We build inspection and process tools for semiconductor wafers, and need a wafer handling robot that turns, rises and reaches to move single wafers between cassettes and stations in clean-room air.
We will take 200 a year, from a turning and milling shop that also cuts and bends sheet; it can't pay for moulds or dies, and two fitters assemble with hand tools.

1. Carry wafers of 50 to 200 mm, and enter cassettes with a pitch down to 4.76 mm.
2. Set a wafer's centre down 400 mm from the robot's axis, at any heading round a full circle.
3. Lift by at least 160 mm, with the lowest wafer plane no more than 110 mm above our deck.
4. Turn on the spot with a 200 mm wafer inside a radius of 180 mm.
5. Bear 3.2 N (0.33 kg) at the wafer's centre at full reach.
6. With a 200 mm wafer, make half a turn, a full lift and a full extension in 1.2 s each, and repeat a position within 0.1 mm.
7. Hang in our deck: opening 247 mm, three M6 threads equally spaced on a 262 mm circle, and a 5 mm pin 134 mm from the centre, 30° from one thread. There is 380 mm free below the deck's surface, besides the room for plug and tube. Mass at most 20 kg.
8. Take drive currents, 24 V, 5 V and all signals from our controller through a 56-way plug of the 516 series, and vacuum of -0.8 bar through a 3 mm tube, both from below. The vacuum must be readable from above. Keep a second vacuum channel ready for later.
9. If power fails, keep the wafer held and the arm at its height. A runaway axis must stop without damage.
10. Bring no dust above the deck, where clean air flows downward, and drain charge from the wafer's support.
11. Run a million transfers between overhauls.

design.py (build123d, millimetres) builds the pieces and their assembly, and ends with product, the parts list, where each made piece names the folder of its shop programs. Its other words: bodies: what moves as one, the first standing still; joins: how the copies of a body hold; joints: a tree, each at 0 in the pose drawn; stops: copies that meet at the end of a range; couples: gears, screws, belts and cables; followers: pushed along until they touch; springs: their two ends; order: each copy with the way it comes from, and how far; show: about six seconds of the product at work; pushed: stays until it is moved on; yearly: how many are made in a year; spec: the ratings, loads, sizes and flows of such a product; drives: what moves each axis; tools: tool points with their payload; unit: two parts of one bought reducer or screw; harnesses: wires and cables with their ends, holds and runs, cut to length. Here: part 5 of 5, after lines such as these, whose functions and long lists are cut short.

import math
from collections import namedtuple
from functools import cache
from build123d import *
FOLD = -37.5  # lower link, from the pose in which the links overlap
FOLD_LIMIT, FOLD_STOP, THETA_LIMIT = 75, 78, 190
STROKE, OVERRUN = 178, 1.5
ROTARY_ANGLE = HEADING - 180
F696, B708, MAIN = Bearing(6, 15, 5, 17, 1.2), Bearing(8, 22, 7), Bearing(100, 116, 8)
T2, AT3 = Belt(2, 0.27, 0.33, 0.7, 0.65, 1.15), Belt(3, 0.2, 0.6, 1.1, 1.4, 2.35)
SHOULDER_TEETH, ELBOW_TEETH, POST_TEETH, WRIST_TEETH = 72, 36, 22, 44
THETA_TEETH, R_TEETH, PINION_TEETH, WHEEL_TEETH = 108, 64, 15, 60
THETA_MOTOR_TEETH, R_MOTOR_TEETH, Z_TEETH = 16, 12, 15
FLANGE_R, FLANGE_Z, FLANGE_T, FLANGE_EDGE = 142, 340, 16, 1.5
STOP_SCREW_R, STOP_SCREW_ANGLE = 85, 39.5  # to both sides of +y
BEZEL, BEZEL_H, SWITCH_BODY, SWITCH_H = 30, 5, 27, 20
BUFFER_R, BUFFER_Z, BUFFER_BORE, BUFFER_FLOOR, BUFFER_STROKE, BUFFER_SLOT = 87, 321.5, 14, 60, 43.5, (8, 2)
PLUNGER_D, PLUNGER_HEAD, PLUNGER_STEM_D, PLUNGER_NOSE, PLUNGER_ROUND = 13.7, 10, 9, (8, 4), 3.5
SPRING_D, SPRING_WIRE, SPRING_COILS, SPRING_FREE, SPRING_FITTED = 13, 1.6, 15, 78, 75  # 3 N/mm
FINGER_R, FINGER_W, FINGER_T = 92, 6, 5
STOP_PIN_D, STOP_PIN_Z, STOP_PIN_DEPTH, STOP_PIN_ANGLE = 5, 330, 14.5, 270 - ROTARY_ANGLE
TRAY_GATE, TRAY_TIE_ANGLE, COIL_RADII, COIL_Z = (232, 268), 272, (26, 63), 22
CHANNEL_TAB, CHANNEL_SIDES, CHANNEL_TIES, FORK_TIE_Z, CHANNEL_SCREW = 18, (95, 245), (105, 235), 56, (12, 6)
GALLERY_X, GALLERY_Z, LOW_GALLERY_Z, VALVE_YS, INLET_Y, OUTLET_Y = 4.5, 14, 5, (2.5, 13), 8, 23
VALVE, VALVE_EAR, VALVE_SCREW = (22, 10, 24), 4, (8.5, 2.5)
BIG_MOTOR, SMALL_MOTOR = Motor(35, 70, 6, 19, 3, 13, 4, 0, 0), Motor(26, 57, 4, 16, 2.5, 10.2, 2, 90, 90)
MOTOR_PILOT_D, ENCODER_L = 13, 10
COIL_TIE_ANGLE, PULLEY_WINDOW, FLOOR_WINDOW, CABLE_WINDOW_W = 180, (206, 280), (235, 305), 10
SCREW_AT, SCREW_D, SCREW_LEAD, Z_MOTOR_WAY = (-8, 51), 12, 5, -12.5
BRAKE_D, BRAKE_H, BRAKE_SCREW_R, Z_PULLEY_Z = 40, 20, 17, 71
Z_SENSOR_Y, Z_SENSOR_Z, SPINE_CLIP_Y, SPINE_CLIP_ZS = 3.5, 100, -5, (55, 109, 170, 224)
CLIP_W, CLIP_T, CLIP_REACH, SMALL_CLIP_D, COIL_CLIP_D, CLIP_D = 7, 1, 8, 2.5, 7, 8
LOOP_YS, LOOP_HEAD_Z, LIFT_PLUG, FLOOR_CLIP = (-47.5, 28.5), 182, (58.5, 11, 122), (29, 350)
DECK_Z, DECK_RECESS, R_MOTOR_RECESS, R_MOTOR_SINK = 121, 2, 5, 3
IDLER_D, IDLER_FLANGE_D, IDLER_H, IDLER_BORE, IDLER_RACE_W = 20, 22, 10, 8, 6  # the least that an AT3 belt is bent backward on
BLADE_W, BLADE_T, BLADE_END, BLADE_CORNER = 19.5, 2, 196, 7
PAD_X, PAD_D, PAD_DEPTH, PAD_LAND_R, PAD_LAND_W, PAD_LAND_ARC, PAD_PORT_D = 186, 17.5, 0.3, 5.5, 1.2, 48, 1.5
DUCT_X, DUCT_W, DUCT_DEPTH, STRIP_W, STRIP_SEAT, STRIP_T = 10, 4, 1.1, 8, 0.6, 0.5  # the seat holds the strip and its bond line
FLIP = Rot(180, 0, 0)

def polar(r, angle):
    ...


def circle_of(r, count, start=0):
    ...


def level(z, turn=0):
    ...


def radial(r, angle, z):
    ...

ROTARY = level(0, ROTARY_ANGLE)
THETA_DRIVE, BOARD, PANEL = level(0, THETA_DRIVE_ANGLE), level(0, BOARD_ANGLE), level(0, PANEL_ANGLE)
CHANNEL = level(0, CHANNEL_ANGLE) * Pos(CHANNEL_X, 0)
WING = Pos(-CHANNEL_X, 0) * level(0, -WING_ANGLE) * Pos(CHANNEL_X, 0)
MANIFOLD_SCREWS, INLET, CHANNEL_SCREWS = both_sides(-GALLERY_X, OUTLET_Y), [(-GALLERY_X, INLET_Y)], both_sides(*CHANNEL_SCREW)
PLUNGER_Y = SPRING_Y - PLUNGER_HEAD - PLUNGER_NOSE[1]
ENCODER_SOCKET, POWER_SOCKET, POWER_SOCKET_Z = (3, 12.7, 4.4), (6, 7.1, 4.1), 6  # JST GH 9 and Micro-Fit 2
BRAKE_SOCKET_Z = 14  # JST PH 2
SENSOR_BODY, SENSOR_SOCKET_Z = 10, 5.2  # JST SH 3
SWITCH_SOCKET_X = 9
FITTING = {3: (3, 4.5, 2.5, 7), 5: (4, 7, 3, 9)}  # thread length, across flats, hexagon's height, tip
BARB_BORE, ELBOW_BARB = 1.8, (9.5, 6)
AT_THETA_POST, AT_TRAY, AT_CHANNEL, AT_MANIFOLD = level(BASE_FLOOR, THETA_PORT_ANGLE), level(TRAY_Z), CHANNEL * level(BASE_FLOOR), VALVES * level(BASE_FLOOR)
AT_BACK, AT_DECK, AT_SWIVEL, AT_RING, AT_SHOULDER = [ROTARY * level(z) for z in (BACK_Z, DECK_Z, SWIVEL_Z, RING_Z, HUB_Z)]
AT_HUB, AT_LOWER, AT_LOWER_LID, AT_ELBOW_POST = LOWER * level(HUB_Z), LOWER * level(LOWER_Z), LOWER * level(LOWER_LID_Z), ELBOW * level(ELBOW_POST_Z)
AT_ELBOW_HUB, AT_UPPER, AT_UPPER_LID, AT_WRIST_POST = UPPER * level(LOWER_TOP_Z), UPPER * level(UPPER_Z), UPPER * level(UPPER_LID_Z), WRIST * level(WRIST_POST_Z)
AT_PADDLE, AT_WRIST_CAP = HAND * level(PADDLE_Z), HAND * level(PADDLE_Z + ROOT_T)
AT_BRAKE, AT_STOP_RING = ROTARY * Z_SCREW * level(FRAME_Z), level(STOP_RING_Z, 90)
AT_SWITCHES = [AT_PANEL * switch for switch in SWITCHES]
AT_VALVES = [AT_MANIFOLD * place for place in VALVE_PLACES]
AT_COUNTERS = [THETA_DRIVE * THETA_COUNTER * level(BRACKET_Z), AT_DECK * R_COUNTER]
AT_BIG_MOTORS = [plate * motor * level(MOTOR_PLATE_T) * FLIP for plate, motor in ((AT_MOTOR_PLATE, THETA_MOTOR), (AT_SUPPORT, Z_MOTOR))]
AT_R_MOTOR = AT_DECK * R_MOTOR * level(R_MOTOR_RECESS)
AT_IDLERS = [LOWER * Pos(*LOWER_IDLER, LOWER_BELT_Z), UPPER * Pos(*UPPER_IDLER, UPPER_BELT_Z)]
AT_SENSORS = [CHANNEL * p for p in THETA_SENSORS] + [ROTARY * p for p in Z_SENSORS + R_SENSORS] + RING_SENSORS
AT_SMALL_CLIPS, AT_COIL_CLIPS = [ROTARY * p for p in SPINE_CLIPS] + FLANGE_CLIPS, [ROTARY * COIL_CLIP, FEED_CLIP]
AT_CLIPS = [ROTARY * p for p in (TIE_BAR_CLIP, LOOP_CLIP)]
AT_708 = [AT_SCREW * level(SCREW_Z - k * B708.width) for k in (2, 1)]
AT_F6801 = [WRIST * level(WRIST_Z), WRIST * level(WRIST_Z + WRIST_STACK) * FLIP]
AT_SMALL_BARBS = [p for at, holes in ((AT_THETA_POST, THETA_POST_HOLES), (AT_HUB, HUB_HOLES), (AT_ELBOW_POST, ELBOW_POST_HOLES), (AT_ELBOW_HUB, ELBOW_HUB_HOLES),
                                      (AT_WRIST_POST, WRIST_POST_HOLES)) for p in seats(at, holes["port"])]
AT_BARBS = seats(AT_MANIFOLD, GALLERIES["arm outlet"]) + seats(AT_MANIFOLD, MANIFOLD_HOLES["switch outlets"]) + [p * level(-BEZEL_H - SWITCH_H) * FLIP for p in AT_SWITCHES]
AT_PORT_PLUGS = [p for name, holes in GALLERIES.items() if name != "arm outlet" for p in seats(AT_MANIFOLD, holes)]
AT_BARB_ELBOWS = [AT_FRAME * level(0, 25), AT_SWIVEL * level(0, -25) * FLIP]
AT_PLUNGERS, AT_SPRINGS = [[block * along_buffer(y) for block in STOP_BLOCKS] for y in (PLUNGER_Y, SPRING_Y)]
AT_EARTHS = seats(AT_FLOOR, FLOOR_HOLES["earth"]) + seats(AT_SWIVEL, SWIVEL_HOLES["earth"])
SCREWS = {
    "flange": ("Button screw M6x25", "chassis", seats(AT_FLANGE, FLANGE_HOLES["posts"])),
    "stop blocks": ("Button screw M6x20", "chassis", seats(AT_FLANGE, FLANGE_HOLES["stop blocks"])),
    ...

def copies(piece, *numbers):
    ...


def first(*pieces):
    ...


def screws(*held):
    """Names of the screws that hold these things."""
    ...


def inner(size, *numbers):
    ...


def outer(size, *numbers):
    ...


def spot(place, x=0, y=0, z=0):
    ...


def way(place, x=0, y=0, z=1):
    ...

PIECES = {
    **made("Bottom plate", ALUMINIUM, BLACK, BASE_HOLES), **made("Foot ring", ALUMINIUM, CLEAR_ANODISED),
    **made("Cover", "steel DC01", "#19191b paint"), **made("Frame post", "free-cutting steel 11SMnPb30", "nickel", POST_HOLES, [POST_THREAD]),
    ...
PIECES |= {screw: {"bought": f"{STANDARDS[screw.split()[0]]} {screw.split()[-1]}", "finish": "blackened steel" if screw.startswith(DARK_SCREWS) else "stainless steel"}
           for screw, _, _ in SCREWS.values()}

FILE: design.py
MOVING = {
    "stop ring": first("Stop ring", "Stop dog"), "plunger 1": ["Plunger-1"], "plunger 2": ["Plunger-2"],
    "theta rotor": first("Servomotor rotor", "Theta motor pulley"),
    "theta countershaft": first("Countershaft", "Pinion pulley", "Counter pulley") + inner("F696", 1, 2),
    "rotary unit": first("Rotary floor", "Theta pulley", "Spine", "Tie bar", "Top plate", "Inner clamp ring", "Main bearing inner ring", "Stop pin", "Screw support",
                         "Bearing cap", "Brake", "Z belt", "Reflector", "Barb elbow", "Coil clip", "Cable clip", "Bumper", "Small bumper") + ["Servomotor-2"] + copies("Rail", 1, 2)
    + outer("6804", 1) + outer("708", 1, 2) + copies("Optical sensor", 3, 4) + copies("Small cable clip", 1, 2, 3, 4)
    + copies("Dowel 3x8", 1, 2, 3, 4, 5) + copies("Washer M3", 5, 6, 7, 8) + copies("Pillar", 1, 2, 3),
    "z rotor": ["Servomotor rotor-2", "Z pulley-2"],
    "ball screw": first("Ball screw", "Locknut M8", "Z pulley", "Brake disc") + inner("708", 1, 2),
    "lift": first("Lift deck", "Quill", "Back plate", "Ball nut", "Column", "Column plug", "Shoulder ring", "Shoulder pulley", "Swivel plate", "R servomotor", "R motor belt", "R belt")
    + ["Reflector-2", "Barb elbow-2", "Cable clip-2"] + copies("Carriage", 1, 2, 3, 4) + outer("6804", 2) + outer("F6804", 3) + outer("F696", 3, 4) + copies("Optical sensor", 5, 6)
    + copies("Dowel 3x8", 6, 7, 10) + copies("Standoff M4x25", 1, 2) + copies("R buffer", 1, 2),
    "r rotor": first("R servomotor rotor", "R motor pulley"),
    "r countershaft": ["Countershaft-2", "Pinion pulley-2", "Counter pulley-2"] + inner("F696", 3, 4),
    "lower link": first("Lower link", "Lower lid", "Elbow cover", "R shaft", "R hub", "R pulley", "R stop pin", "Locknut M20", "Shaft O-ring", "Elbow post", "Post pulley",
                        "Lower belt", "Idler slide", "Idler race") + ["Reflector-3", "Post O-ring-2", "Shaft O-ring-2"] + inner("6804", 2) + inner("F6804", 3) + outer("F6804", 1, 2)
    + copies("Swivel O-ring", 2, 3) + copies("Barb M3", 2, 3) + copies("Dowel 2x6", 1, 2),
    "lower idler": ["Idler-1"],
    "upper link": first("Upper link", "Upper lid", "Elbow pulley", "Elbow spacer", "Elbow hub", "Wrist post", "Wrist spacer", "Wrist nut", "Upper belt", "Eccentric")
    + ["Idler race-2", "Swivel O-ring-4", "Dowel 2x6-5", "Dowel 3x8-11"] + inner("F6804", 1, 2) + inner("F6801", 1, 2) + copies("Barb M3", 4, 5),
    "upper idler": ["Idler-2"],
    "paddle": first("Paddle", "Wrist pulley", "Closing strip", "Wrist cap", "Cap O-ring") + outer("F6801", 1, 2) + copies("Dowel 2x6", 3, 4)}
BODIES = {"chassis": first("Bottom plate", "Flange"),
          **{body: names + screws(*[what for what, (_, on, _) in SCREWS.items() if on == body]) for body, names in MOVING.items()}}

PRESSED = {
    "Flange-1": copies("Mounting bush", 1, 2, 3) + copies("Access plug", 1, 2), "Theta pulley-1": outer("6804", 1) + ["Dowel 3x8-1"],
    "Theta bracket-1": outer("F696", 1, 2), "Quill-1": outer("F696", 3, 4), "Lift deck-1": outer("F6804", 3), "Top plate-1": ["Stop pin-1"], "R pulley-1": ["R stop pin-1"],
    "Spine-1": copies("Dowel 3x8", 2, 3, 4, 5), "Back plate-1": copies("Dowel 3x8", 6, 7), "Stop block-1": ["Dowel 3x8-8"], "Stop block-2": ["Dowel 3x8-9"],
    "Column plug-1": outer("6804", 2) + ["Dowel 3x8-10"], "R shaft-1": ["R hub-1"], "Lower link-1": copies("Dowel 2x6", 1, 2),
    "Elbow cover-1": outer("F6804", 1, 2), "Idler slide-1": ["Idler race-1"], "Elbow pulley-1": ["Dowel 2x6-5"], "Elbow hub-1": ["Dowel 3x8-11"],
    "Eccentric-1": ["Idler race-2"], "Wrist pulley-1": outer("F6801", 1, 2) + copies("Dowel 2x6", 3, 4)}

UP, DOWN = [0, 0, 1], [0, 0, -1]


def hinge(name, on, moves, place, limits=None):
    return {"name": name, "type": "hinge", "on": on, "moves": moves, "at": spot(place), "axis": UP, **({"range": limits} if limits else {})}


def belted(follows, drive, between, belt_name, ratio):
    return {"follows": follows, "drive": drive, "between": between, "belt": f"{belt_name}-1", "ratio": ratio}


def put(names, side=UP, travel=40):
    return {"put": [names] if isinstance(names, str) else names, "from": side, "travel": travel}


def fit(name, place, travel=12):
    return put(name, way(place), travel)


def screw_in(*held):
    screw, _, places = SCREWS[held[0]]
    return put(screws(*held), way(places[0]), float(screw.rpartition("x")[2]) + 14)


def screw_in_each(held):
    return [fit(name, place, 25) for name, place in zip(screws(held), SCREWS[held][2])]


def screw_in_from_outside(held, rise):
    """Screws within the frame come in between its posts."""
    sides = [[math.copysign(FLANGE_R, x), 0, 0] if abs(x) > abs(y) else [0, math.copysign(FLANGE_R, y), 0] for x, y, _ in map(spot, SCREWS[held][2])]
    return [{"put": [name], "path": [[0, 0, rise], side]} for name, side in zip(screws(held), sides)]


def bearing_in(size, number, side=UP):
    return put(inner(size, number) + outer(size, number), side, 25)


def stretch_on(*names):
    return {"put": list(names), "in_place": "opened"}


def loop_on(belt_name):  # an endless belt is laid slack round its pulleys as they go in, and then tightened
    return {"put": first(belt_name), "in_place": "threaded"}


def group(name, start, steps, side=UP, travel=60):
    return [{"group": name, "steps": [{"put": [start] if isinstance(start, str) else start}, *steps]}, put(f"@{name}", side, travel)]


def countershaft_steps(n, axis):
    return [bearing_in("F696", 2 * n - 1, DOWN), bearing_in("F696", 2 * n), put(f"Countershaft-{n}"), put(f"Pinion pulley-{n}", DOWN, 20), screw_in(f"{axis} pinion"),
            put(f"Counter pulley-{n}"), screw_in(f"{axis} wheel")]


def stop_block_steps(n):
    steps = [put(f"Dowel 3x8-{n + 7}"), *[fit(f"{piece}-{n}", AT_PLUNGERS[n - 1] * FLIP, 100) for piece in ("Buffer spring", "Plunger")], *screw_in_each(f"plunger {n}")]
    return group(f"stop block {n}", f"Stop block-{n}", steps, DOWN)


def theta_sensor_steps(n):
    return [fit(f"Optical sensor-{n}", AT_SENSORS[n - 1]), screw_in(f"theta sensor {n}"), fit(copies("Nut M2", 2 * n - 1, 2 * n), AT_SENSORS[n - 1] * FLIP)]


FRONT, REAR = way(ROTARY, 1, 0, 0), way(ROTARY, -1, 0, 0)
COVERED = [name for name, place in zip(screws("rails"), SCREWS["rails"][2]) if place.position.Z < DECK_Z]  # rail screws under the carriages
SPINE_STEPS = [
    put(copies("Dowel 3x8", 2, 3), DOWN), put(copies("Dowel 3x8", 4, 5)), put(["Rail-1", "Carriage-1", "Carriage-2"], FRONT), put(["Rail-2", "Carriage-3", "Carriage-4"], FRONT),
    put([s for s in screws("rails") if s not in COVERED], FRONT), put(COVERED, FRONT) | {"aside": {c: [0, 0, STROKE] for c in copies("Carriage", 1, 2, 3, 4)}},
    put(copies("Optical sensor", 3, 4), FRONT), screw_in("z sensors"), put(copies("Small cable clip", 1, 2, 3, 4), FRONT), screw_in("spine clips"),
    *group("back plate", "Back plate-1", [put(copies("Dowel 3x8", 6, 7)), put("Reflector-2", REAR), screw_in("z reflector")], FRONT), screw_in("carriages")]
Z_DRIVE_STEPS = [
    bearing_in("708", 1), bearing_in("708", 2), put("Bearing cap-1"), screw_in("bearing cap"), put(first("Ball screw", "Ball nut"), UP, 70), put("Locknut M8-1", DOWN, 50),
    put(["Servomotor-2", "Servomotor rotor-2"]), put(copies("Z pulley", 1, 2), DOWN), screw_in("screw pulley"), screw_in("z motor pulley"), loop_on("Z belt"),
    put(copies("Washer M3", 5, 6, 7, 8), DOWN), screw_in("z motor")]
LIFT_STEPS = [
    bearing_in("F6804", 3, DOWN), put(copies("R buffer", 1, 2), DOWN), put("Quill-1", DOWN), *countershaft_steps(2, "r"),
    put("Column-1"), screw_in("column"), put("Column plug-1"), bearing_in("6804", 2), put("Dowel 3x8-10"),
    *group("R shaft", "R shaft-1", [*group("R hub", "R hub-1", [put("Shaft O-ring-2", DOWN)]), screw_in("r hub"), stretch_on("Shaft O-ring-1")], UP, 290),
    *group("R pulley", "R pulley-1", [put("R stop pin-1"), put("Reflector-3", DOWN), screw_in("r reflector")], DOWN), put("Locknut M20-1", DOWN), screw_in("shaft nut"),
    *screw_in_each("r pulley"), loop_on("R belt"), screw_in("quill"),
    *group("R motor", first("R servomotor", "R servomotor rotor"), [put("R motor pulley-1"), screw_in("r motor pulley")], DOWN), loop_on("R motor belt"), screw_in("r motor"),
    put(copies("Standoff M4x25", 1, 2), DOWN),
    *group("swivel plate", "Swivel plate-1", [put(copies("Optical sensor", 5, 6)), screw_in("r sensors"), put("Barb elbow-2", DOWN), put("Cable clip-2", FRONT),
                                              screw_in("loop clip"), screw_in("lift earth")], DOWN), screw_in("swivel plate")]
FRAME_STEPS = [
    put(first("Small bumper", "Coil clip")), screw_in("coil clip", "floor earth"), put(first("Brake", "Brake disc")), screw_in("brake"), put(copies("Pillar", 1, 2, 3)),
    screw_in("pillars"), *group("spine", "Spine-1", SPINE_STEPS), screw_in("spine foot"),
    *group("tie bar", "Tie bar-1", [put("Reflector-1", FRONT), screw_in("theta reflector"), put("Cable clip-1", REAR), screw_in("tie bar clip")], FRONT),
    screw_in("tie bar foot")]
THETA_DRIVE_STEPS = [
    *group("theta bracket", "Theta bracket-1", [put(copies("Standoff M4x15", 1, 2, 3)), *countershaft_steps(1, "theta")]), loop_on("Theta belt"),
    *group("theta motor plate", "Theta motor plate-1", [
        *group("theta motor", first("Servomotor", "Servomotor rotor"), [put("Theta motor pulley-1", DOWN), screw_in("theta motor pulley")]), screw_in("theta motor")]),
    loop_on("Theta motor belt"), put(copies("Washer M4", 3, 4, 5)), screw_in("motor plate"), put(copies("Washer M4", 1, 2)), screw_in("theta bracket"),
    put("Belt guard-1", way(THETA_DRIVE, 1, 0, 0)), *screw_in_each("belt guard")]
# The coil is laid in the open tray, and its free end is led up through theta pulley and floor as they come down. The theta belt goes on before the floor hides it.
# Two settings are made last, from below, with the arm closed and the lift wound up: the idler slide, parked at its slack end until then, tightens the lower belt,
# and the elbow post is eased, the paddle swung onto its line of travel, and the post locked again.
# Service: the cover slides off downward, and bares motors, board, valves, filter and sensors. The R belt comes out under the swivel plate's place,
# the Z belt over the loosened brake and under the screw, the Z loop at its plug pair. For the theta belt and the coil the base is let down from the flange,
# in which all axes stay.
ORDER = [
    {"put": ["Bottom plate-1"]}, put("Post O-ring-1"),
    *group("theta post", "Theta post-1", [stretch_on("Swivel O-ring-1"), fit("Barb M3-1", AT_SMALL_BARBS[0])]), screw_in("theta post"),
    *group("manifold", "Manifold-1", [put(["Filter-1", "Barb M5-2", "Barb M5-3"]), put(copies("Valve", 1, 2)), screw_in("valves"), fit("Barb M5-1", AT_BARBS[0]),
                                      *[fit(f"Port plug-{n}", p) for n, p in enumerate(AT_PORT_PLUGS, 1)]]), screw_in("manifold"), put("Inlet fitting-1", DOWN),
    put("Coil tray-1"), screw_in("tray"), put("Standoff M3x10-3"), put("Coil clip-2"), screw_in("feed clip"), put(copies("Board spacer", 1, 2) + copies("Standoff M3x8", 1, 2)),
    *group("socket", "Socket panel-1", [put("Socket-1"), screw_in("socket")]), put(copies("Standoff M3x10", 1, 2)),
    put("Junction board-1"), put(copies("Washer M3", 1, 2, 3, 4)), screw_in("board rim", "board"),
    *group("theta pulley", "Theta pulley-1", [bearing_in("6804", 1, DOWN), put("Dowel 3x8-1")]), *THETA_DRIVE_STEPS,
    *group("rotary frame", "Rotary floor-1", FRAME_STEPS, UP, 160), screw_in("theta pulley"), put("Barb elbow-1"),
    *group("Z drive", "Screw support-1", Z_DRIVE_STEPS, UP, 300), screw_in("screw support"), *group("lift", "Lift deck-1", LIFT_STEPS, UP, 290), screw_in("deck", "ball nut"),
    *group("top plate", "Top plate-1", [put("Bumper-1", DOWN), fit("Stop pin-1", ROTARY * radial(0, STOP_PIN_ANGLE, 0), 25)], UP, 100), screw_in("spine head", "tie bar head"),
    put("Outer clamp ring-1", UP, 80), *group("stop ring", "Stop ring-1", [put("Stop dog-1", DOWN), screw_in("stop dog")], UP, 80),
    put(first("Main bearing inner ring", "Main bearing outer ring"), UP, 80), put("Inner clamp ring-1", UP, 80), screw_in("inner clamp"), put(copies("Frame post", 1, 2, 3, 4)),
    group("channel", "Cable channel-1", theta_sensor_steps(1) + theta_sensor_steps(2))[0], {"put": ["@channel"], "path": [[0, 0, 60], [0, -FLANGE_R, 0]]},
    *screw_in_from_outside("channel foot", 30),
    *group("flange", "Flange-1", [put(copies("Mounting bush", 1, 2, 3)), *stop_block_steps(1), *stop_block_steps(2), screw_in("stop blocks"),
                                  put(copies("Optical sensor", 7, 8), DOWN), screw_in("ring sensors"), put(copies("Small cable clip", 5, 6), DOWN), screw_in("flange clips")], UP, 90),
    screw_in("flange"), *screw_in_from_outside("outer clamp", -50), screw_in("channel head"),
    *[step for n in (1, 2) for step in group(f"vacuum switch {n}", f"Vacuum switch-{n}", [put(f"Barb M5-{n + 3}", DOWN)])],
    put("Sensor panel-1"), screw_in("sensor panel"), put(copies("Access plug", 1, 2)),
    put("Shoulder ring-1"), screw_in("shoulder ring"),
    *group("lower link", "Lower link-1", [
        put(copies("Dowel 2x6", 1, 2)), put("Post O-ring-2"),
        *group("elbow post", "Elbow post-1", [stretch_on("Swivel O-ring-2", "Swivel O-ring-3"), fit("Barb M3-3", AT_SMALL_BARBS[2])]), screw_in("elbow post"),
        *group("lower idler", "Idler slide-1", [put(first("Idler race", "Idler"))]), screw_in("lower idler")]),

    put("Shoulder pulley-1"), screw_in("shoulder pulley"), fit("Barb M3-2", AT_SMALL_BARBS[1]), loop_on("Lower belt"),
    *group("elbow", "Elbow cover-1", [bearing_in("F6804", 1, DOWN), put("Elbow spacer-1"), bearing_in("F6804", 2), *group("sleeve", "Elbow pulley-1", [put("Dowel 2x6-5")], DOWN),
                                      *group("elbow hub", "Elbow hub-1", [put("Dowel 3x8-11")]), screw_in("elbow hub")]),
    screw_in("elbow cover"), put("Lower lid-1"), screw_in("shoulder", "lower lid"), screw_in("levelling"),
    *group("upper link", "Upper link-1", [
        put("Wrist post-1", DOWN), screw_in("wrist post"), fit("Barb M3-5", AT_SMALL_BARBS[4]),
        *group("wrist", "Wrist pulley-1", [bearing_in("F6801", 1, DOWN), put("Wrist spacer-1"), bearing_in("F6801", 2), put(copies("Dowel 2x6", 3, 4))]),
        put("Wrist nut-1"), stretch_on("Swivel O-ring-4")]),
    screw_in("upper link"), fit("Barb M3-4", AT_SMALL_BARBS[3]), put("Post pulley-1"), screw_in("post pulley"),
    *group("upper idler", "Eccentric-1", [put(["Idler race-2", "Idler-2"], DOWN)]), loop_on("Upper belt"), screw_in("upper idler"), put("Upper lid-1"), screw_in("upper lid"),
    *group("paddle", "Paddle-1", [put("Closing strip-1", DOWN)]), screw_in("paddle"), *group("wrist cap", "Wrist cap-1", [put("Cap O-ring-1", DOWN)]), screw_in("wrist cap"),
    put("Cover-1", DOWN, 350), *screw_in_each("cover"), put("Foot ring-1", DOWN), screw_in("foot ring")]

# The junction board's connectors and the lift's plug pair, net by pin. J1 goes to the controller.
PLUS, MINUS = [[f"{axis}_{track}{sign}" for axis in "TZR" for track in "ABI"] for sign in "+-"]  # the encoders' pairs
PINOUTS = {
    "J1": ["FRAME", "LOOP", "LOOP", "", "", "", "", "VAC2", "VAC1", "T_CCW", "T_CW", "VENT1", "VENT2",
           "GND", "GND", "+5V", "+5V", "", "Z_LOW", "Z_HIGH", "R_IN", "R_OUT", "", *PLUS, "", *MINUS, "RELEASE",
           "T_M1", "T_M2", "", "", "", "", "", "Z_M1", "Z_M2", "R_M1", "R_M2", "GND", "+24V_IN"],
    "J2": ["FRAME", "Z_LOW", "R_IN", "GND", "Z_M1", "R_M1", "+24V", "", "Z_HIGH", "R_OUT", "+5V", "Z_M2", "R_M2", "BRAKE"],
    "J3": [*PLUS[:3], "+5V", "FRAME", "T_M1", *MINUS[:3], "GND", "", "T_M2"],
    "J4": [net for limit in ("T_CW", "T_CCW") for net in ("+5V", limit, "GND", limit, "+5V", "GND")]
    + ["+24V", "VAC1", "GND", "+24V", "VAC2", "GND", "+24V", "VALVE1", "+24V", "VALVE2"],
    "J5": [net.format(axis) for axis in "ZR" for net in ("+5V", "GND", "{}_A+", "{}_A-", "{}_B+", "{}_B-", "{}_I+", "{}_I-")] + ["FRAME", "FRAME"],
    "lift": ["R_M1", "FRAME", "+5V", "R_IN", "+5V", *PLUS[6:], "R_M2", "FRAME", "GND", "R_OUT", "GND", *MINUS[6:]]}
ENCODER_CORES = {"+5V": "red", "GND": "blue", "{}_A+": "white", "{}_A-": "brown", "{}_B+": "green", "{}_B-": "yellow", "{}_I+": "grey", "{}_I-": "pink", "FRAME": "screen"}
HOSE = {"kind": "PU hose 4x2.5", "d": 4}
COLOURS = {"+24V": "orange", "+5V": "red", "GND": "black", "M1": "brown", "M2": "blue", "FRAME": "green-yellow"}
MOTOR_AMPS, SENSOR_SUPPLY, SPLICED = {"T": 2.9, "Z": 2.9, "R": 2}, {"+5V": 1, "GND": 2}, ("+5V", "GND", "FRAME")


def points(frame, *places):
    return [spot(frame, *p) for p in places]


def round_axis(frame, *places):
    """Points given by radius, angle and height."""
    return [spot(frame, *polar(r, angle), z) for r, angle, z in places]


def plug(ref):
    return {"board": "Junction board-1", "ref": ref}


def end(on, by, place, at, out, row=(0, 1, 0), **more):
    return {"on": on, "by": by, "at": spot(place, *at), "out": way(place, *out), "row": way(place, *row), **more}


def motor_ends(axis, on, at, m):
    place = at * level(0, m.sockets)
    return {f"{axis} motor": end(on, "Micro-Fit 2x1", place, (m.d / 2, 0, POWER_SOCKET_Z - m.length), (1, 0, 0)),
            f"{axis} encoder": end(on, "JST GH 9", place, (m.d / 2, 0, -m.length - ENCODER_L / 2), (1, 0, 0))}


def sensor_end(n):
    return end(f"Optical sensor-{n}", "JST SH 3", AT_SENSORS[n - 1], (SENSOR_BODY / 2, 0, SENSOR_SOCKET_Z), (1, 0, 0), keyed="numbered sleeve")


def barb(m, n):
    return end(f"Barb M{m}-{n}", "fitting", (AT_BARBS if m == 5 else AT_SMALL_BARBS)[n - 1], (0, 0, FITTING[m][3]), UP)


def barb_elbow(n):
    return end(f"Barb elbow-{n}", "fitting", AT_BARB_ELBOWS[n - 1], (ELBOW_BARB[0], 0, ELBOW_BARB[1]), (1, 0, 0))


def clipped(piece, places, d, n):
    return {"by": f"{piece}-{n}", "at": spot(places[n - 1], z=d / 2 + CLIP_T), "along": way(places[n - 1], 0, 1, 0)}


def held(frame, at, along, **by):
    return {"at": spot(frame, *at), "along": way(frame, *along), **by}


def wire(net, start, finish, amps=0.02, gauge=28):
    return [net, start, finish, f"AWG{gauge} PTFE flex {COLOURS.get(net.split('_')[-1], 'white')}", amps]


def from_board(ref, net, finish, amps=0.02, gauge=28, beside=None, step=0):
    return wire(net, f"board.{PINOUTS[ref].index(beside or net) + 1 + step}", finish, amps, gauge)


def motor_wires(ref, axis):
    return [from_board(ref, f"{axis}_M{n}", f"{axis} motor.{n}", MOTOR_AMPS[axis], 22) for n in (1, 2)]


def encoder_cable(ref, start, axis, which=0, to=None):
    """Four twisted pairs in a screen, to the encoder or to a plug pair; which: the first or the last of a plug's pins for supply and screen."""
    def pin(of, net):
        return [n for n, name in enumerate(PINOUTS[of], 1) if name == net.format(axis)][which]

    cores = [[net.format(axis), str(pin(ref, net)), str(pin(to, net) if to else n), colour, 0.1 if n < 3 else 0.02] for n, (net, colour) in enumerate(ENCODER_CORES.items(), 1)]
    return {"kind": "4x2x0.05 screened robot cable", "d": 3, "from": start, "to": to or f"{axis} encoder", "cores": cores}


def lift_plug(out, mates):
    return end("Tie bar-1", "Micro-Fit 2x8", ROTARY, LIFT_PLUG, out, mates=mates)


def to_lift(net):
    return f"lift.{PINOUTS['lift'].index(net) + 1}"


def from_splice(axis, limits):
    supplies = [wire(net, f"{axis} splice.{n}", f"{limit}.{n}") for net, n in SENSOR_SUPPLY.items() for limit in limits]
    return supplies + [wire("FRAME", f"{axis} splice.3", f"{axis} earth.1", gauge=22)]


def fitted(step, **places):
    return {name: place | {"after": step} for name, place in places.items()}


def hose(name, after, start, finish, length, through):
    return {"name": name, "after": after, "ends": {"in": start, "out": finish}, "runs": [["in", length, *through, "out"]], "cables": [HOSE | {"from": "in", "to": "out"}]}


# The theta coil is a flat spiral that opens and closes like a clock spring. The Z loop stands upright and rolls on a radius of 4 diameters or more;
# its black braid runs on to below the theta sensors, so that they see no bright core. All cores are fine-stranded flex wire.
COIL_SWEEP = 1080 + (ROTARY_ANGLE + COIL_TIE_ANGLE - TRAY_TIE_ANGLE) % 360
COIL = round_axis(Location(), *[(COIL_RADII[1] + (COIL_RADII[0] - COIL_RADII[1]) * k / 48, TRAY_TIE_ANGLE + COIL_SWEEP * k / 48, COIL_Z) for k in range(1, 48)])
LOOP_ENDS = [Vector(spot(p, z=CLIP_D / 2 + CLIP_T)) for p in AT_CLIPS]
LOOP_HALF = Vector(*tuple(LOOP_ENDS[1] - LOOP_ENDS[0])[:2]) / 2
Z_LOOP = [spot(Pos(LOOP_ENDS[0] + LOOP_HALF * (1 - x)), z=10 + LOOP_HALF.length * z) for x, z in circle_of(1, 12)[:7]] + [spot(Pos(LOOP_ENDS[1]), z=z) for z in (70, 35)]
Z_LIMITS, R_LIMITS, THETA_LIMITS = ("Z_LOW", "Z_HIGH"), ("R_IN", "R_OUT"), {"T_CW": 1, "ring CW": 7, "T_CCW": 2, "ring CCW": 8}

# Supply rails, all from the controller through the socket J1:
#   three PWM amplifiers, 24 V: theta and Z 2.9 A (4.8 A peak), R 2 A (3.6 A peak), on AWG22 and 5 A contacts;
#   +24 V, 0.42 A, fused at 1 A on the board: brake 0.25 A (Q3), two valves (Q1, Q2) and two vacuum switches 0.04 A each;
#   +5 V, 0.46 A: three encoders with RS-422 line drivers, and eight optical sensors.
# Theta motor and encoder: "Theta motor" on J3. Z and R motors, their limit sensors and the brake: "Rotary" on J2, with their encoders on J5.
# What rides on the lift goes on through a plug pair on the tie bar as "Lift", so that the Z loop is changed alone.
# Theta's four limit sensors, valves and vacuum switches: "Chassis" on J4. The second vacuum channel is a plugged spare.
# The chassis trunk is tied behind the cable channel, and its leads to T_CW and T_CCW are short, so that they stay out of the rotary unit's sweep.
# Encoders and sensors go to the controller's inputs, the encoders on screened twisted pairs, which the controller terminates.
# T_CW and T_CCW each have two open-collector sensors, and go high only when both are lit: one by the tie bar's reflector from 190.4 degrees on (and again
# a turn earlier), the other by the stop ring's vane, which the pin brings there in the last turn only. Theta homes on either limit.
# The stop button is on the controller: it, a limit, or the open LOOP of a pulled plug cuts the amplifiers and RELEASE, and the controller brakes the motors
# through resistors; the brake holds the lift, and the pad its wafer.
# Charge drains from the plated paddle through masked seats and threads and the conductive grease of wrist, elbow and lower shoulder bearings to the lift;
# the FRAME wire earths lift and rotary unit, and with them their motors' cases.
HARNESSES = [
    {"name": "Rotary", "after": screws("board")[0],
     "ends": {
         "board": plug("J2"), "encoders": plug("J5"),
         **fitted("Barb elbow-1", brake=end("Brake-1", "JST PH 2", AT_BRAKE, (0, -BRAKE_D / 2, BRAKE_SOCKET_Z), (0, -1, 0), (1, 0, 0)), Z_LOW=sensor_end(3), Z_HIGH=sensor_end(4), **{
             "lift": lift_plug(DOWN, "Lift.board"), "Z earth": end(screws("floor earth")[0], "ring M3", AT_EARTHS[0], (0, 0, 0), (0, -1, 0), UP),
             "Z splice": held(ROTARY, (2, -9, 48), (-1, 0, 0), by="splice", body="rotary unit")}),
         **fitted("@Z drive", **motor_ends("Z", "Servomotor-2", AT_BIG_MOTORS[1], BIG_MOTOR))},
     "holds": {
         "feed": clipped("Coil clip", AT_COIL_CLIPS, COIL_CLIP_D, 2), "tray": held(level(COIL_Z, TRAY_TIE_ANGLE), (COIL_RADII[1], 0, 0), (0, 1, 0), tie="Coil tray-1"),
         **fitted("@theta pulley", drum=held(ROTARY * level(COIL_Z, COIL_TIE_ANGLE), (COIL_RADII[0], 0, 0.3), (0, 1, 0), tie="Theta pulley-1")),
         **fitted("Barb elbow-1", floor=clipped("Coil clip", AT_COIL_CLIPS, COIL_CLIP_D, 1), bar=held(ROTARY, (*LIFT_PLUG[:2], LIFT_PLUG[2] - 30), UP, tie="Tie bar-1"),
                  **{f"spine {n}": clipped("Small cable clip", AT_SMALL_CLIPS, SMALL_CLIP_D, n) for n in (1, 2, 3, 4)}),
         "plugs join": held(BOARD, (101, 24, 69), (0, 1, 0))},
     "runs": [
         ["board", 24, "plugs join"], ["encoders", 43, "plugs join"],
         {"via": ["plugs join", 103, *round_axis(Location(), (99, 214, 70), (93, 223, 66), (91, 230, 54), (91, 235, 40), (90, 240, 27)), "feed", 37, "tray", 880, *COIL, "drum",
                  87, *round_axis(ROTARY, (26, 215, 25), (26, 245, 32), (26, 275, 41), (26, 305, 48), (28, 330, 49.5)), "floor"], "cover": "braid"},
         {"via": ["floor", 75, *points(ROTARY, (33, 9, 51), (45, 15, 57), (55, 13, 69)), "bar"], "cover": "braid"}, ["bar", 22, "lift"],
         ["floor", 65, *points(ROTARY, (27, 6, 53), (15, 14, 59), (-3, 18, 59)), "brake"],
         ["floor", 43, *points(ROTARY, (26, 4, 48), (19, 2, 48), (12, -7, 48)), "Z splice", 60, *points(ROTARY, (-25, -6, 47), (-43, -5, 47.5)), "spine 1",
          SPINE_CLIP_ZS[1] - SPINE_CLIP_ZS[0], "spine 2", SPINE_CLIP_ZS[2] - SPINE_CLIP_ZS[1], "spine 3", SPINE_CLIP_ZS[3] - SPINE_CLIP_ZS[2], "spine 4", 56, "Z_HIGH"],
         ["spine 1", 29, "Z_LOW"], ["Z splice", 25, "Z earth"],
         ["bar", 75, *points(ROTARY, (60, 24, 116), (63, 31, 140)), "Z motor"], ["bar", 90, *points(ROTARY, (59, 24, 116), (63, 30, 135), (64, 32, 154)), "Z encoder"]],
     "wires": motor_wires("J2", "Z") + [from_board("J2", net, f"brake.{n}", 0.25, 26) for n, net in enumerate(("+24V", "BRAKE"), 1)]
     + [from_board("J2", f"R_M{n}", to_lift(f"R_M{n}"), MOTOR_AMPS["R"], 22) for n in (1, 2)]
     + [from_board("J2", net, f"{net}.3") for net in Z_LIMITS] + [from_board("J2", net, to_lift(net)) for net in R_LIMITS]
     + [w for n, net in enumerate(SPLICED, 1) for w in (from_board("J2", net, f"Z splice.{n}", 0.08, 26), wire(net, f"Z splice.{n}", to_lift(net), 0.04, 26))]
     + from_splice("Z", Z_LIMITS),
     "cables": [encoder_cable("J5", "encoders", "Z"), encoder_cable("J5", "encoders", "R", -1, "lift")]},
    {"name": "Lift", "after": screws("swivel plate")[0],
     "ends": {
         **fitted("@lift", **{"board": lift_plug(UP, "Rotary.lift"), "vacuum in": barb_elbow(1)}), "vacuum out": barb_elbow(2), "R_IN": sensor_end(5), "R_OUT": sensor_end(6),
         **motor_ends("R", "R servomotor-1", AT_R_MOTOR, SMALL_MOTOR), "R earth": end(screws("lift earth")[0], "ring M3", AT_EARTHS[1], (0, 0, 0), (1, 0, 0), UP),
         "R splice": held(ROTARY, (22, -14, 80), (-1, 0, 0), by="splice", body="lift")},
     "holds": {
         **fitted("@lift", **{"bar head": clipped("Cable clip", AT_CLIPS, CLIP_D, 1), "hose": held(ROTARY, (49, 30.5, 120), UP, tie="Servomotor-2")}),
         "hose joins": held(AT_CLIPS[0], (0, -8, CLIP_D / 2 + CLIP_T), (0, 1, 0)),
         "lift": clipped("Cable clip", AT_CLIPS, CLIP_D, 2), "to R motor": held(ROTARY, (54, -23, 62), (0, 1, 0))},
     "runs": [
         ["board", 49, "hose joins"], ["vacuum in", 110, *points(ROTARY, (26, 15, 53), (44, 25, 61), (53, 28, 85)), "hose", 56, "hose joins"],
         {"via": ["hose joins", 8, "bar head", 230, *Z_LOOP, "lift", 43.5, *points(ROTARY, (51.5, -41, 69)), "to R motor"], "cover": "braid"},
         ["to R motor", 61, *points(ROTARY, (47, -9, 65), (27, -7, 75)), "vacuum out"],
         ["to R motor", 52, *points(ROTARY, (47, -14, 67), (34, -14, 72), (23, -19, 75)), "R motor"],
         ["to R motor", 72, *points(ROTARY, (50, -9, 61), (37, -3, 61), (23, -10, 62)), "R encoder"],
         ["to R motor", 48, *points(ROTARY, (50, -15, 70), (38, -13, 79)), "R splice", 65, *points(ROTARY, (10, -22, 82), (20, -27, 94)), "R_OUT"],
         ["R splice", 80, *points(ROTARY, (0, -23, 82), (-18, -25, 91), (-23, -21, 99)), "R_IN"], ["R splice", 22, "R earth"]],
     "wires": motor_wires("lift", "R") + [from_board("lift", net, f"{net}.3") for net in R_LIMITS]
     + [from_board("lift", net, f"R splice.{n}", 0.04, 26) for n, net in enumerate(SPLICED, 1)] + from_splice("R", R_LIMITS),
     "cables": [encoder_cable("lift", "board", "R", -1), HOSE | {"from": "vacuum in", "to": "vacuum out"}]},
    {"name": "Theta motor", "after": "Belt guard-1",
     "ends": {"board": plug("J3"), **motor_ends("T", "Servomotor-1", AT_BIG_MOTORS[0], BIG_MOTOR)},
     "holds": {"motor": held(AT_BIG_MOTORS[0], (BIG_MOTOR.d / 2 + 2.5, 0, -23), UP, tie="Servomotor-1")},
     "runs": [{"via": ["board", 100, "motor"], "cover": "braid"}, ["motor", 52, "T motor"], ["motor", 78, *points(AT_BIG_MOTORS[0], (29, 0, -40), (41, 0, -57), (36, 0, -71)), "T encoder"]],
     "wires": motor_wires("J3", "T"), "cables": [encoder_cable("J3", "board", "T")]},
    {"name": "Chassis", "after": "Sensor panel-1",
     "ends": {
         "board": plug("J4"), **{name: sensor_end(n) for name, n in THETA_LIMITS.items()},
         **{f"VALVE{n}": end(f"Valve-{n}", "JST PH 2", p, (0, 0, VALVE[2]), UP, (1, 0, 0), keyed="numbered sleeve") for n, p in enumerate(AT_VALVES, 1)},
         **{f"VAC{n}": end(f"Vacuum switch-{n}", "JST PH 3", p, (SWITCH_SOCKET_X, 0, -BEZEL_H - SWITCH_H), DOWN, keyed="numbered sleeve") for n, p in enumerate(AT_SWITCHES, 1)},
         **{f"tee {n}": barb(5, n + 1) for n in (1, 2)}, **{f"port {n}": barb(5, n + 3) for n in (1, 2)}},
     "holds": {
         "channel foot": held(CHANNEL, (6, 0, CHANNEL_TIES[0]), UP, tie="Cable channel-1"), "channel head": held(CHANNEL, (6, 0, CHANNEL_TIES[1]), UP, tie="Cable channel-1"),
         **{f"flange {n}": clipped("Small cable clip", AT_SMALL_CLIPS, SMALL_CLIP_D, n + 4) for n in (1, 2)},
         "wing": held(CHANNEL * WING, (7, -10, FORK_TIE_Z), (0, 1, 0)), "fork": held(CHANNEL, (4.5, 0, FORK_TIE_Z), (0, 1, 0), tie="Cable channel-1")},
     "runs": [
         {"via": ["board", 80, *round_axis(Location(), (101, 228, 54), (94, 247, 58)), "wing", 47, *points(CHANNEL, (8, -18, 56)), "fork",
                  60, *points(CHANNEL, (8, 8, 62), (10, 3, 78)), "channel foot"], "cover": "braid"},
         ["channel foot", CHANNEL_TIES[1] - CHANNEL_TIES[0], "channel head"],
         ["channel head", 125, *points(CHANNEL, (7, 3, 265), (9, 14, 305), (10, 34, 330)), "flange 1", 61, "flange 2", 45, "ring CCW"], ["flange 1", 38, "ring CW"],
         ["wing", 23, "T_CW"], {"via": ["fork", 35, *points(CHANNEL, (5, 10, 56), (0, 15, 57), (-4, 9, 60)), "T_CCW"], "cover": "sleeve"},
         *[["fork", length, *points(CHANNEL, (9, 20, 58)), spot(AT_VALVES[n - 1], 2, -10, VALVE[2] + 15), f"VALVE{n}"] for n, length in ((1, 100), (2, 110))],
         ["tee 1", 106, *round_axis(Location(), (93, 325, 58), (91, 300, 76)), "channel foot"],
         ["tee 2", 148, *round_axis(Location(), (96, 352, 57), (98, 325, 70), (93, 299, 83)), "channel foot"],
         *[["channel head", length, *points(CHANNEL, (8, -2, 255)), name] for name, length in (("VAC1", 132), ("VAC2", 104), ("port 1", 122), ("port 2", 96))]],
     "wires": [wire(net, f"board.{k + 1}", f"{list(THETA_LIMITS)[k // 3]}.{SENSOR_SUPPLY.get(net, 3)}") for k, net in enumerate(PINOUTS["J4"][:3 * len(THETA_LIMITS)])]
     + [from_board("J4", net, f"{switch}.{n}", 0.04, beside=switch, step=n - 2) for switch in ("VAC1", "VAC2") for n, net in enumerate(("+24V", switch, "GND"), 1)]
     + [from_board("J4", net, f"{valve}.{n}", 0.04, beside=valve, step=n - 2) for valve in ("VALVE1", "VALVE2") for n, net in enumerate(("+24V", valve), 1)],
     "cables": [HOSE | {"from": f"tee {n}", "to": f"port {n}"} for n in (1, 2)]},
    hose("Theta hose", "@manifold", barb(5, 1), barb(3, 1), 95, round_axis(Location(), (99, 316, 21), (96, 310, 17), (86, 306, 12.5), (70, 305, 11.5))),
    hose("Lower link hose", "Lower belt-1", barb(3, 2), barb(3, 3), 87, []),
    hose("Upper link hose", "Barb M3-4", barb(3, 4), barb(3, 5), 98, [])]


def ring_swing(stroke):
    """The stop ring's angle at which its finger has pushed a plunger so far in."""
    flat, y = PLUNGER_NOSE[0] / 2 - PLUNGER_ROUND, PLUNGER_Y + PLUNGER_ROUND + stroke
    lean = min(math.atan2(y, x) - math.asin((FINGER_W / 2 + PLUNGER_ROUND) / math.hypot(x, y)) for x in (BUFFER_R - flat, BUFFER_R + flat))
    return round(STOP_SCREW_ANGLE + math.degrees(lean), 2)


RING_STOP = ring_swing(BUFFER_STROKE)  # theta meets a buffer at 192 degrees, and has it pushed home at 220
SHOULDER_RANGE = [-FOLD_STOP - FOLD, FOLD_STOP - FOLD]
IDLER_PITCHES = math.tau * (IDLER_D / 2 + AT3.back) / AT3.pitch
product = {
    # It stands on its bottom plate. At work it hangs by its flange in a deck, with plug and vacuum coming from below
    "name": "Wafer handling robot",
    "yearly": 200,
    "pieces": PIECES,
    "bodies": BODIES,
    "joins": [[part, seat, "press"] for seat, parts in PRESSED.items() for part in parts]
    + [["Closing strip-1", "Paddle-1", "glue"], ["Column plug-1", "Column-1", "glue"], ["Socket-1", "Junction board-1", "solder"]]
    + [[buffer, "Lift deck-1", "glue"] for buffer in copies("R buffer", 1, 2)],
    "joints": [
        hinge("theta", "chassis", "rotary unit", level(FLANGE_Z + MAIN.width / 2), [-THETA_LIMIT, THETA_LIMIT]),
        {"name": "z", "type": "slide", "on": "rotary unit", "moves": "lift", "at": spot(AT_DECK), "axis": UP, "range": [-OVERRUN, STROKE + OVERRUN]},
        hinge("shoulder", "lift", "lower link", AT_HUB, SHOULDER_RANGE),
        hinge("elbow", "lower link", "upper link", AT_ELBOW_HUB, [-2 * a for a in SHOULDER_RANGE[::-1]]),
        hinge("wrist", "upper link", "paddle", AT_F6801[1], SHOULDER_RANGE),
        hinge("theta countershaft", "chassis", "theta countershaft", AT_COUNTERS[0]),
        hinge("theta rotor", "chassis", "theta rotor", AT_BIG_MOTORS[0]),
        hinge("ball screw", "rotary unit", "ball screw", AT_708[1]),
        hinge("z rotor", "rotary unit", "z rotor", AT_BIG_MOTORS[1]),
        hinge("r countershaft", "lift", "r countershaft", AT_COUNTERS[1]),
        hinge("r rotor", "lift", "r rotor", AT_R_MOTOR),
        hinge("lower idler", "lower link", "lower idler", AT_IDLERS[0]),
        hinge("upper idler", "upper link", "upper idler", AT_IDLERS[1]),
        hinge("stop ring", "chassis", "stop ring", AT_STOP_RING, [-RING_STOP, RING_STOP]),
        *[{"name": f"plunger {n}", "type": "slide", "on": "chassis", "moves": f"plunger {n}", "at": spot(p), "axis": way(p), "range": [0, BUFFER_STROKE]}
          for n, p in enumerate(AT_SPRINGS, 1)]],
    "stops": [
        {"joint": "z", "at": -OVERRUN, "between": first("Back plate", "Small bumper")},
        {"joint": "z", "at": STROKE + OVERRUN, "between": first("Lift deck", "Bumper")},
        *[{"joint": "shoulder", "at": at, "between": ["R stop pin-1", f"R buffer-{n}"]} for n, at in enumerate(SHOULDER_RANGE, 1)],
        *[{"joint": "stop ring", "at": s * RING_STOP, "between": ["Stop dog-1", f"Plunger-{n}"]} for s, n in ((-1, 1), (1, 2))],
        *[{"joint": f"plunger {n}", "at": at, "between": [f"Plunger-{n}", stop]} for n in (1, 2)
          for at, stop in ((0, screws(f"plunger {n}")[0]), (BUFFER_STROKE, f"Stop block-{n}"))]],
    "springs": [{"copy": f"Buffer spring-{n}", "from": [f"plunger {n}", spot(p)], "to": ["chassis", spot(p, z=SPRING_FITTED)]} for n, p in enumerate(AT_SPRINGS, 1)],
    "couples": [
        belted("theta countershaft", "theta", ["Pinion pulley-1", "Theta pulley-1"], "Theta belt", THETA_TEETH / PINION_TEETH),
        belted("theta rotor", "theta countershaft", ["Theta motor pulley-1", "Counter pulley-1"], "Theta motor belt", WHEEL_TEETH / THETA_MOTOR_TEETH),
        {"follows": "ball screw", "drive": "z", "ratio": -360 / SCREW_LEAD, "between": first("Ball screw", "Ball nut"), "unit": True},
        belted("z rotor", "ball screw", ["Z pulley-2", "Z pulley-1"], "Z belt", 1),
        belted("r countershaft", "shoulder", ["Pinion pulley-2", "R pulley-1"], "R belt", R_TEETH / PINION_TEETH),
        belted("r rotor", "r countershaft", ["R motor pulley-1", "Counter pulley-2"], "R motor belt", WHEEL_TEETH / R_MOTOR_TEETH),
        # Each link carries its belt round a pulley that stands still on the body before: the elbow turns -2 times and the wrist once as far as the shoulder.
        # No belt is crossed, and no idler drives: each runs on its belt's back, against the pulleys
        belted("lower idler", "shoulder", ["Idler-1", "Shoulder pulley-1"], "Lower belt", SHOULDER_TEETH / IDLER_PITCHES),
        belted("elbow", "lower idler", ["Elbow pulley-1", "Idler-1"], "Lower belt", -IDLER_PITCHES / ELBOW_TEETH) | {"crossed": True},
        belted("upper idler", "elbow", ["Idler-2", "Post pulley-1"], "Upper belt", POST_TEETH / IDLER_PITCHES),
        belted("wrist", "upper idler", ["Wrist pulley-1", "Idler-2"], "Upper belt", -IDLER_PITCHES / WRIST_TEETH) | {"crossed": True}],
    "followers": [{"joint": "stop ring", "between": first("Stop dog", "Stop pin"), "pushed": True},
                  *[{"joint": f"plunger {n}", "between": [f"Plunger-{n}", "Stop dog-1"], "toward": -1} for n in (1, 2)]],
    # Theta 27:1 and R 21.3:1 at 90%; Z 1:1 on a lead of 5 at 85%.
    # The amplifiers limit the peaks to what the motor belts' teeth bear: 0.2 N m (60 W motor) and 0.105 N m (40 W).
    # An AT3 tooth bears 3.2 N a mm of width: 300 N on the lower arm belt (12 teeth count) and 200 N on the upper (10.5). With the rated load,
    # the drives' peaks pull them with 110 and 80 N, and a run into theta's buffer at full speed with 255 and 140 N.
    "drives": [
        {"joint": "theta", "by": ["Servomotor-1", "Servomotor rotor-1"], "rated": 2.9, "peak": 4.8, "speed": 360},
        {"joint": "z", "by": ["Servomotor-2", "Servomotor rotor-2"], "rated": 125, "peak": 200, "speed": 250, "brake": True},
        {"joint": "shoulder", "by": first("R servomotor", "R servomotor rotor"), "rated": 1.1, "peak": 2, "speed": 170}],
    "tools": [{"on": "Paddle-1", "at": spot(AT_PADDLE, PAD_X, 0, BLADE_T), "payload_kg": 0.33}],
    "harnesses": HARNESSES,
    "order": ORDER,
    "show": [
        {"move": {"theta": -60, "z": 30}, "seconds": 0.6}, {"move": {"shoulder": 105}, "seconds": 0.9}, {"move": {"z": 38}, "seconds": 0.3},
        {"move": {"shoulder": 0}, "seconds": 0.9}, {"move": {"theta": 120, "z": 170}, "seconds": 1.2}, {"move": {"shoulder": 105}, "seconds": 0.9},
        {"move": {"z": 162}, "seconds": 0.3}, {"move": {"shoulder": 0}, "seconds": 0.9}, {"move": {"theta": 0, "z": 0}, "seconds": 1.1}],
    "spec": {
        "grams": 17000,
        "volts": 24,
        "loads": [{"on": "Paddle-1", "newtons": 3.2, "way": DOWN, "at": spot(AT_PADDLE, PAD_X, 0, BLADE_T)}],
        # The vacuum's way between the hoses: inlet and supply gallery; low gallery and filter; theta's swivel; R shaft; elbow; wrist and paddle
        "flows": [{"of": "air", "bar": -0.8, "in": start, "out": finish, "bore": 0.5} for start, finish in (
            (spot(AT_MANIFOLD, *INLET[0], -3), spot(AT_VALVES[0], -GALLERY_X, 0, -1)), (spot(AT_VALVES[0], GALLERY_X, 0, -1), spot(AT_BARBS[0], z=5)),
            (spot(AT_SMALL_BARBS[0], z=5), spot(AT_BARB_ELBOWS[0], 7, 0, ELBOW_BARB[1])), (spot(AT_BARB_ELBOWS[1], 7, 0, ELBOW_BARB[1]), spot(AT_SMALL_BARBS[1], z=5)),
            (spot(AT_SMALL_BARBS[2], z=5), spot(AT_SMALL_BARBS[3], z=5)), (spot(AT_SMALL_BARBS[4], z=5), spot(AT_PADDLE, PAD_X, 0, DUCT_DEPTH + 0.2)))]}}
